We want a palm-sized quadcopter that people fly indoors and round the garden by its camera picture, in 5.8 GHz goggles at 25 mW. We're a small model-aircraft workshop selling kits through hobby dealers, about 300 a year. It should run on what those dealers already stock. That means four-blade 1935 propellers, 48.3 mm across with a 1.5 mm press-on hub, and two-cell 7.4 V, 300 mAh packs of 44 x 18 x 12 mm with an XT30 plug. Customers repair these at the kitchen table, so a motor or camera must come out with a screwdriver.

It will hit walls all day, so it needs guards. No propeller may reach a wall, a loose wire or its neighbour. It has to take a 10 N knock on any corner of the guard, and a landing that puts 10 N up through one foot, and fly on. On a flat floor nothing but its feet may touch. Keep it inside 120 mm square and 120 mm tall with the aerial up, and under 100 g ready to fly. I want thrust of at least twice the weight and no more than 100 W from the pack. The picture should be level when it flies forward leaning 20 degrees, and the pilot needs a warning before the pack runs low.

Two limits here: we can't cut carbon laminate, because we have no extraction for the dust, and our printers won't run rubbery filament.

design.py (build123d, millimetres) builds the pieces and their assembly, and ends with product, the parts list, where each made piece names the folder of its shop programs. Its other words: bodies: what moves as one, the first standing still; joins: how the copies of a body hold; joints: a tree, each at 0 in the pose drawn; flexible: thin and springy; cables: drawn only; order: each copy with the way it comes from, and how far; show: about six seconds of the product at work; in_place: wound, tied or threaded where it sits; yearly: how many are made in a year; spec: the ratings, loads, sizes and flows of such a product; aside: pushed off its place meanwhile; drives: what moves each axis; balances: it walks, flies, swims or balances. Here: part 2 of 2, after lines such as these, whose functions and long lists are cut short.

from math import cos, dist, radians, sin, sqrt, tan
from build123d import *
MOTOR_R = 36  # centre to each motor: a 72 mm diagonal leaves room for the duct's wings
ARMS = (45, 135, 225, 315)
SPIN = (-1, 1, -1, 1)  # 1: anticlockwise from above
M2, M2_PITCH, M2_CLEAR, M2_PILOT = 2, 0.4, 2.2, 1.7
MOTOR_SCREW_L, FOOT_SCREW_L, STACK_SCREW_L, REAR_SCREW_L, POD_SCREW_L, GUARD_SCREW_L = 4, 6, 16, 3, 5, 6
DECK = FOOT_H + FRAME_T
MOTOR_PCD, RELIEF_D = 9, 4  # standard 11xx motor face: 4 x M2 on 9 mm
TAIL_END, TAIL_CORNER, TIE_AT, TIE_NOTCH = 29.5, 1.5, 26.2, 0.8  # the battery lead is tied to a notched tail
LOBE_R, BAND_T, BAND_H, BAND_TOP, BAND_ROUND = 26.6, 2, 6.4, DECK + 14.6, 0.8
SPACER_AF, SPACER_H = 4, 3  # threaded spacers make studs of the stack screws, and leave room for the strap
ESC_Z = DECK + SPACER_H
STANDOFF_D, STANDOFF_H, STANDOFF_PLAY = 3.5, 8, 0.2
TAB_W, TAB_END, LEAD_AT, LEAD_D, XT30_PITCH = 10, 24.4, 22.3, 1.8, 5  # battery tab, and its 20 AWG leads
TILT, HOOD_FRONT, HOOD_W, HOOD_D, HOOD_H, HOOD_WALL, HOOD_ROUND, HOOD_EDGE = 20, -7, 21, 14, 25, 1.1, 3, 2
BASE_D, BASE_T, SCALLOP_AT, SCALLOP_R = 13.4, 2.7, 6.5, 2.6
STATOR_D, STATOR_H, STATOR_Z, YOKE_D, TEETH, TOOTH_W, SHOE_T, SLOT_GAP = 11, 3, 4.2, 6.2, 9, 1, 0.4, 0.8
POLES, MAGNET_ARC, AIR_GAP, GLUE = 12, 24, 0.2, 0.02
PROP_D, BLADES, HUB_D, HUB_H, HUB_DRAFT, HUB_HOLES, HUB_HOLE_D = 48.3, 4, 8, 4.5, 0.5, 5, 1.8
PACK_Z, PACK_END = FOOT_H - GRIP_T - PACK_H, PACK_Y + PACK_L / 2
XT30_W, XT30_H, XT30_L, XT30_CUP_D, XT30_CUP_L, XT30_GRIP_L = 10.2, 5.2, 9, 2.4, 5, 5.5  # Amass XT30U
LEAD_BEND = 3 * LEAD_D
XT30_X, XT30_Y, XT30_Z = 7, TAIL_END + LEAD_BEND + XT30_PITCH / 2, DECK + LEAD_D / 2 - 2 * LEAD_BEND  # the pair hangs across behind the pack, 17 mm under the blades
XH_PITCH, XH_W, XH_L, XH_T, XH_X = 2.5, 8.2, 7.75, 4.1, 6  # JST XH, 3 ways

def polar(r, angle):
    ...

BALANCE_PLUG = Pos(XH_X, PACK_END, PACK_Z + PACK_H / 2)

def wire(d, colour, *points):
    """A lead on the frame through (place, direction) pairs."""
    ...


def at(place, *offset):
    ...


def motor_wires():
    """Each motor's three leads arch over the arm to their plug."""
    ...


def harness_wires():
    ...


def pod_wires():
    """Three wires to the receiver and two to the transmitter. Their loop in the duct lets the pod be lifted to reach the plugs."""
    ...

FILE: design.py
def battery_wires():
    """The pigtail from the speed controller along the tail to its socket, the pack's lead to its plug, and the balance lead."""
    back, right, left, wires = (0, 1, 0), (1, 0, 0), (-1, 0, 0), []
    top, cups, grip, r = DECK + LEAD_D / 2, XT30_X + XT30_CUP_L, XT30_X - XT30_L - XT30_GRIP_L, LEAD_BEND
    for side, colour in ((1, "red"), (-1, "black")):
        x, y = side * XT30_PITCH / 2, XT30_Y - side * XT30_PITCH / 2
        wires.append(wire(LEAD_D, colour, ((x, LEAD_AT, ESC_Z - LEAD_D / 2), (0, *polar(1, -30))), ((x, TIE_AT, top), back), ((x, TAIL_END, top), back),
                          ((XT30_PITCH / 2 + r, y, top), right), ((cups, y, top), right), ((cups + r, y, top - r), (0, 0, -1)), ((cups, y, XT30_Z), left)))
        turn, slant = r + (1 - side) * LEAD_D * 0.6, (*polar(1, 135), 0)
        knee = Vector(grip, TAIL_END, XT30_Z) + Vector(*polar(turn, 225))
        wires.append(wire(LEAD_D, colour, ((knee.X + knee.Y - PACK_END, PACK_END, XT30_Z), slant), (knee, slant), ((grip - turn, y - turn, XT30_Z), back), ((grip, y, XT30_Z), right)))
    for k, colour in zip((-1, 0, 1), ("black", "white", "red")):
        start, end = at(BALANCE_PLUG, 1, 0, XH_PITCH * k), at(BALANCE_PLUG, 0, XH_T / 2, XH_PITCH * k)
        wires.append(wire(0.8, colour, (start, (*polar(1, 20), 0)), (start + Vector(4, 3, 0), back), (start + Vector(1.5, 5, 0), left), (end, (*polar(1, 235), 0))))
    return wires


def copies(name, first, last):
    return [f"{name}-{k}" for k in range(first, last + 1)]


def of_motor(name, n, each):
    return copies(name, each * (n - 1) + 1, each * n)


def put(names, way=(0, 0, 1), travel=20):
    return {"put": [names] if isinstance(names, str) else names, "from": list(way), "travel": travel}


BELOW = (0, 0, -1)
NUMBERS = (1, 2, 3, 4)
ROTOR_NAMES = ("rear left rotor", "rear right rotor", "front right rotor", "front left rotor")
PROPELLERS = ("Propeller CW-1", "Propeller CCW-1", "Propeller CW-2", "Propeller CCW-2")


def rotor_parts(n):
    return [f"Shaft-{n}", f"Bell cap-{n}", f"Rotor ring-{n}", f"Shim-{n}", f"Shaft clip-{n}", *of_motor("Magnet", n, POLES), *of_motor("Bearing inner ring", n, 2)]


def motor_steps(n):
    """The plug goes in while the motor is still loose. Two screws then clamp the motor to the bare arm, and two more hold the foot."""
    return [put(f"Motor plug-{n}", (*polar(1, ARMS[n - 1]), 0), 45),
            put([f"Motor base-{n}", f"Stator core-{n}", f"Stator winding-{n}", *of_motor("Bearing outer ring", n, 2), *rotor_parts(n)]),
            put(of_motor("Motor screw", n, 2), BELOW), put(f"Foot-{n}", BELOW), put(of_motor("Foot screw", n, 2), BELOW, 30)]


def motor_joins(n):
    return [[PROPELLERS[n - 1], f"Shaft-{n}", "press"], [f"Motor socket-{n}", "Speed controller-1", "solder"], [f"Motor plug-{n}", f"Motor socket-{n}", "press"],
            *[[screw, f"Motor base-{n}", "glue"] for name in ("Motor screw", "Foot screw") for screw in of_motor(name, n, 2)]]  # thread locker


def tapped(length, *places):
    return [{"male": False, "d": M2, "pitch": M2_PITCH, "from": [x, y, 0], "to": [x, y, length]} for x, y in places or [(0, 0)]]


def micro_screw(kind, length, grams, pitch=M2_PITCH, finish="blackened steel"):
    return {"bought": f"micro pan head {kind} x {length}, cross recess", "material": "steel", "finish": finish, "grams": grams,
            "threads": [{"male": True, "d": M2, "pitch": pitch, "from": [0, 0, 0], "to": [0, 0, -length]}]}


RED, MOTOR = "#b8302e plastic", "brushless outrunner motor 1103, 8000 rpm/V, 2S, 4 A"
FPV, PACK = "FPV camera with 5.8 GHz 25 mW transmitter, 5 V 1.2 W", "LiPo battery 2S 7.4 V 300 mAh 75C with XT30 and balance leads"

product = {
    "name": "Micro FPV quadcopter",
    "yearly": 300,
    "pieces": {
        "Frame": {"folder": "frame", "material": "aluminium 7075-T6", "finish": "#1c1c1e anodised"},
        "Guard": {"folder": "guard", "material": "PA12", "finish": RED},
        "Duct": {"folder": "duct", "material": "PLA", "finish": RED},
        "Foot": {"folder": "foot", "material": "PETG", "finish": RED},
        "Pod": {"folder": "pod", "material": "PETG", "finish": "#f26a1e plastic"},
        "Speed controller": {"folder": "speed_controller", "material": "FR4", "finish": "black plastic"},
        "Flight controller": {"folder": "flight_controller", "material": "FR4", "finish": "black plastic"},
        "Grip pad": {"folder": "grip_pad", "material": "rubber", "finish": "black rubber"},
        "Tray": {"folder": "tray", "material": "PA12", "finish": RED},
        "Propeller CW": {"bought": "propeller 1935, 4 blades, 1.5 mm bore, clockwise", "material": "PC", "finish": "#a8322f plastic", "grams": 0.75},
        "Propeller CCW": {"bought": "propeller 1935, 4 blades, 1.5 mm bore, anticlockwise", "material": "PC", "finish": "#a8322f plastic", "grams": 0.75},
        "Motor base": {"bought": MOTOR, "material": "aluminium", "finish": "#202022 anodised", "grams": 0.5,
                       "threads": tapped(BASE_T, *[polar(MOTOR_PCD / 2, a) for a in (0, 90, 180, 270)])},
        "Bell cap": {"bought": MOTOR, "material": "aluminium", "finish": "#8c1a1a anodised", "grams": 0.3},
        "Rotor ring": {"bought": MOTOR, "material": "steel", "finish": "blackened steel", "grams": 0.55},
        "Shaft": {"bought": MOTOR, "material": "stainless steel", "finish": "stainless steel", "grams": 0.2},
        "Stator core": {"bought": MOTOR, "material": "electrical steel", "finish": "dark green paint", "grams": 0.8},
        "Stator winding": {"bought": MOTOR, "material": "copper", "finish": "copper", "grams": 0.5},
        "Magnet": {"bought": MOTOR, "material": "neodymium", "finish": "nickel", "grams": 0.05},
        "Bearing outer ring": {"bought": MOTOR, "material": "steel", "finish": "steel", "grams": 0.08},
        "Bearing inner ring": {"bought": MOTOR, "material": "steel", "finish": "steel", "grams": 0.04},
        "Shim": {"bought": MOTOR, "material": "brass", "finish": "brass", "grams": 0.01},
        "Shaft clip": {"bought": MOTOR, "material": "spring steel", "finish": "blackened steel", "grams": 0.01},
        "Motor socket": {"bought": "Molex Pico-Lock socket 504050-0391, 3 ways, 3 A", "material": "nylon", "finish": "black plastic", "grams": 0.12},
        "Motor plug": {"bought": "Molex Pico-Lock plug 504051-0301, 3 ways, 3 A", "material": "nylon", "finish": "black plastic", "grams": 0.06},
        "Motor screw": micro_screw("screw M2", MOTOR_SCREW_L, 0.11),
        "Foot screw": micro_screw("screw with captive washer M2", FOOT_SCREW_L, 0.19),
        "Stack screw": {"bought": f"ISO10642 M2x{STACK_SCREW_L}", "finish": "blackened steel"},
        "Rear screw": micro_screw("screw M2", REAR_SCREW_L, 0.09),
        "Pod screw": micro_screw("screw M2", POD_SCREW_L, 0.13),
        "Guard screw": micro_screw("tapping screw 2", GUARD_SCREW_L, 0.13, -0.6, "zinc steel"),
        "Spacer": {"bought": f"nylon hexagon spacer M2 x {SPACER_H}, tapped through", "material": "nylon", "finish": "black plastic", "grams": 0.04, "threads": tapped(SPACER_H)},
        "Standoff": {"bought": f"knurled aluminium standoff M2, {STANDOFF_D} x {STANDOFF_H}, tapped through", "material": "aluminium", "finish": "#202022 anodised", "grams": 0.15,
                     "threads": tapped(STANDOFF_H)},
        "Grommet": {"bought": "silicone damping grommet, 3 mm bore, for a 4 mm hole", "material": "silicone", "finish": "black rubber", "grams": 0.1},
        "Pillar": {"bought": "aluminium spacer 3 x 2.2 x 6", "material": "aluminium", "finish": "aluminium", "grams": 0.05},
        "Buzzer": {"bought": "magnetic buzzer 5 x 5 x 2, surface mount, 5 V 0.1 A", "material": "plastic", "finish": "black plastic", "grams": 0.1},
        "Harness socket": {"bought": "JST SH socket BM06B, 6 ways", "material": "nylon", "finish": "white plastic", "grams": 0.12},
        "Harness plug": {"bought": "JST SH plug SHR-06V, 6 ways", "material": "nylon", "finish": "white plastic", "grams": 0.06},
        "Receiver socket": {"bought": "JST SH socket BM03B, 3 ways", "material": "nylon", "finish": "white plastic", "grams": 0.07},
        "Receiver plug": {"bought": "JST SH plug SHR-03V, 3 ways", "material": "nylon", "finish": "white plastic", "grams": 0.03},
        "Camera socket": {"bought": "JST SH socket BM02B, 2 ways", "material": "nylon", "finish": "white plastic", "grams": 0.06},
        "Camera plug": {"bought": "JST SH plug SHR-02V, 2 ways", "material": "nylon", "finish": "white plastic", "grams": 0.03},
        "Battery socket": {"bought": "XT30U-M connector, 15 A, 30 A peak", "material": "nylon", "finish": "yellow plastic", "grams": 0.7},
        "Battery": {"bought": PACK, "material": "plastic", "finish": "#2a2a2c plastic", "grams": 17.5},
        "Battery plug": {"bought": "XT30U-F connector on the battery's lead, 15 A, 30 A peak", "material": "nylon", "finish": "yellow plastic", "grams": 0.8},
        "Balance plug": {"bought": PACK, "material": "nylon", "finish": "white plastic", "grams": 0.2},
        "Strap": {"bought": "hook-and-loop strap 8 x 80, 1.2 thick", "material": "fabric", "finish": "black fabric", "grams": 0.4, "flexible": True},
        "Cable tie": {"bought": "nylon cable tie 2.5 x 100, cut short", "material": "nylon", "finish": "black plastic", "grams": 0.1, "flexible": True},
        "Camera": {"bought": FPV, "material": "plastic", "finish": "black plastic", "grams": 1.7},
        "Lens": {"bought": FPV, "material": "glass", "finish": "#15171f plastic", "grams": 0.1},
        "Video transmitter": {"bought": FPV, "material": "FR4", "finish": "#22251f plastic", "grams": 1.3},
        "Antenna": {"bought": "5.8 GHz sleeve dipole antenna on coaxial cable", "material": "plastic", "finish": "black plastic", "grams": 0.7},
        "Receiver": {"bought": "2.4 GHz radio receiver with one-wire telemetry, in heat-shrink, 5 V 0.15 W", "material": "FR4", "finish": "black plastic", "grams": 1},
        "Foam tape": {"bought": "double-sided foam tape 12 x 6.5 x 0.5", "material": "foam", "finish": "white plastic", "grams": 0.02},
    },
    "bodies": {"frame": ["Frame-1"], **{name: [*rotor_parts(n), PROPELLERS[n - 1]] for n, name in zip(NUMBERS, ROTOR_NAMES)}},
    "joins": [
        *[join for n in NUMBERS for join in motor_joins(n)],
        # A removable thread locker that does not harm plastics. Screws that bear on a print are tightened to 0.03 N m: 13 MPa under a head, 5 under a washer.
        *[[screw, standoff, "glue"] for screw, standoff in zip([*copies("Pod screw", 1, 3), "Rear screw-1", *copies("Stack screw", 1, 4)], 2 * copies("Standoff", 1, 4))],
        # The plugs hold by their spring contacts and latches
        ["Battery plug-1", "Battery socket-1", "press"],
        ["Harness socket-1", "Flight controller-1", "solder"], ["Harness plug-1", "Harness socket-1", "press"],
        ["Receiver socket-1", "Flight controller-1", "solder"], ["Receiver plug-1", "Receiver socket-1", "press"],
        ["Camera socket-1", "Flight controller-1", "solder"], ["Camera plug-1", "Camera socket-1", "press"], ["Buzzer-1", "Flight controller-1", "solder"],
        ["Camera-1", "Pod-1", "press"], ["Video transmitter-1", "Pod-1", "snap"], ["Antenna-1", "Video transmitter-1", "solder"],
        ["Foam tape-1", "Pod-1", "glue"], ["Receiver-1", "Foam tape-1", "glue"],
        ["Grip pad-1", "Frame-1", "glue"], ["Cable tie-1", "Frame-1", "tie"],
        ["Strap-1", "Tray-1", "tie"], ["Strap-1", "Battery-1", "tie"]],  # closed by hook and loop
    "joints": [{"name": name, "type": "hinge", "on": "frame", "moves": name, "at": [*polar(MOTOR_R, a), DECK + STATOR_Z], "axis": [0, 0, spin]}
               for name, a, spin in zip(ROTOR_NAMES, ARMS, SPIN)],
    # 8000 rpm/V is 1.19 mN m/A. The motor gives its peak, at 3.7 A, up to about 40,000 rpm; the throttle is capped where the propeller takes that current.
    "drives": [{"joint": name, "by": [f"Stator core-{n}", f"Rotor ring-{n}"], "rated": 0.0025, "peak": 0.004, "speed": 240000} for n, name in zip(NUMBERS, ROTOR_NAMES)],
    "balances": True,
    # Rails: VBAT 7.4 V, 13 A peak (11.4 A at 8.4 V, as the flight controller lowers the throttle cap to hold 96 W), from the battery through the XT30, its pigtail and a 20 A fuse to the speed controller, and by the harness (0.3 A) to the flight controller;
    #   5 V, 1 A, from the flight controller's step-down converter, to the buzzer and through the camera plug to camera and transmitter;
    #   4.6 V, through one diode from that rail and one from USB, to the receiver and the flight controller's regulator, so USB never feeds the motors; 3.3 V from a regulator on each board.
    # Motors: each has a controller, three gate drivers and three half bridges on the speed controller, and three wires along its arm to a keyed plug (3 A rms a contact at the peak).
    #   The idle phase senses the rotor; when a blocked rotor gives no signal there, the controller cuts its drive within milliseconds.
    #   All four controllers read one thermistor on the speed controller and throttle the motors back together when it is too hot.
    # Signals: four throttle lines in the harness; the receiver's two-way serial line in the receiver plug; the inertial sensor is on the flight controller.
    #   The USB socket's two data lines and its 5 V are clamped by a TVS array right behind its pins.
    # Battery: a flight pack without a cut-off of its own. The flight controller measures its voltage and from 7 V down warns the pilot to land, by buzzer and by telemetry.
    #   It is taken off and charged through its balance lead; USB does not charge it.
    # Stop: the radio's arming switch or loss of signal stops the motors, and pulling the XT30 isolates them.
    "cables": motor_wires() + harness_wires() + pod_wires() + battery_wires(),
    "order": [
        {"put": ["Frame-1"]}, put(copies("Stack screw", 1, 4), BELOW), put(copies("Spacer", 1, 4)), {"put": ["Strap-1"], "in_place": "threaded"},
        {"group": "speed controller", "steps": [{"put": ["Speed controller-1"]}, put(copies("Motor socket", 1, 4), BELOW)]}, put("@speed controller"),
        put("Battery socket-1", (0, 1, 0)), {"put": ["Cable tie-1"], "in_place": "tied"},
        *[step for n in NUMBERS for step in motor_steps(n)],
        {"group": "flight controller", "steps": [{"put": ["Flight controller-1"]}, put(["Harness socket-1", "Receiver socket-1", "Camera socket-1", "Buzzer-1"]), put(copies("Grommet", 1, 4), BELOW), put(copies("Pillar", 1, 4))]},
        put("@flight controller"), put(copies("Standoff", 1, 4)), put("Harness plug-1"), put("Duct-1"), put("Rear screw-1"), put(["Receiver plug-1", "Camera plug-1"]),
        {"group": "pod", "steps": [
            {"put": ["Pod-1"]}, {"put": ["Foam tape-1"], "path": [[0, 0, 1.5], [0, 30, 0]]}, {"put": ["Receiver-1"], "path": [[0, 0, 1], [0, 30, 0]]},
            {"put": ["Camera-1", "Lens-1", "Video transmitter-1"], "path": [[0, *polar(9, -TILT)], [0, 30, 0]]}, put("Antenna-1", (0, *polar(1, 90 - TILT)))]},
        put("@pod"), put(copies("Pod screw", 1, 3), travel=80),
        put("Guard-1", BELOW, 40) | {"aside": {"Battery socket-1": [0, -20, 0]}}, put(copies("Guard screw", 1, 4)),  # the pigtail is folded under the frame
        *[{"put": [propeller], "path": [[0, 0, HUB_H + 1], [*polar(80, a), 0]]} for propeller, a in zip(PROPELLERS, ARMS)],
        put("Grip pad-1", (0, -1, 0), 60),
        {"group": "battery", "steps": [{"put": ["Tray-1"]}, put(["Battery-1", "Balance plug-1"])]},
        put("@battery", (0, -1, 0), 90), put("Battery plug-1", (-1, 0, 0), 8)],
    "show": [{"move": {name: 180 for name in ROTOR_NAMES}, "seconds": 1.5}, {"move": {name: 3600 for name in ROTOR_NAMES}, "seconds": 4.5, "steady": True}],
    "spec": {"grams": 84,  # take-off mass: a count of all pieces and wires, with an 18 g battery
             "volts": 7.4, "watts": 100,
             # A bump against a wall, at the outermost point of a lobe
             "loads": [{"on": "Guard-1", "newtons": 10, "way": [*polar(-1, ARMS[0]), 0], "at": [*polar(MOTOR_R + LOBE_R + BAND_T, ARMS[0]), BAND_TOP - BAND_H / 2]}]},
}
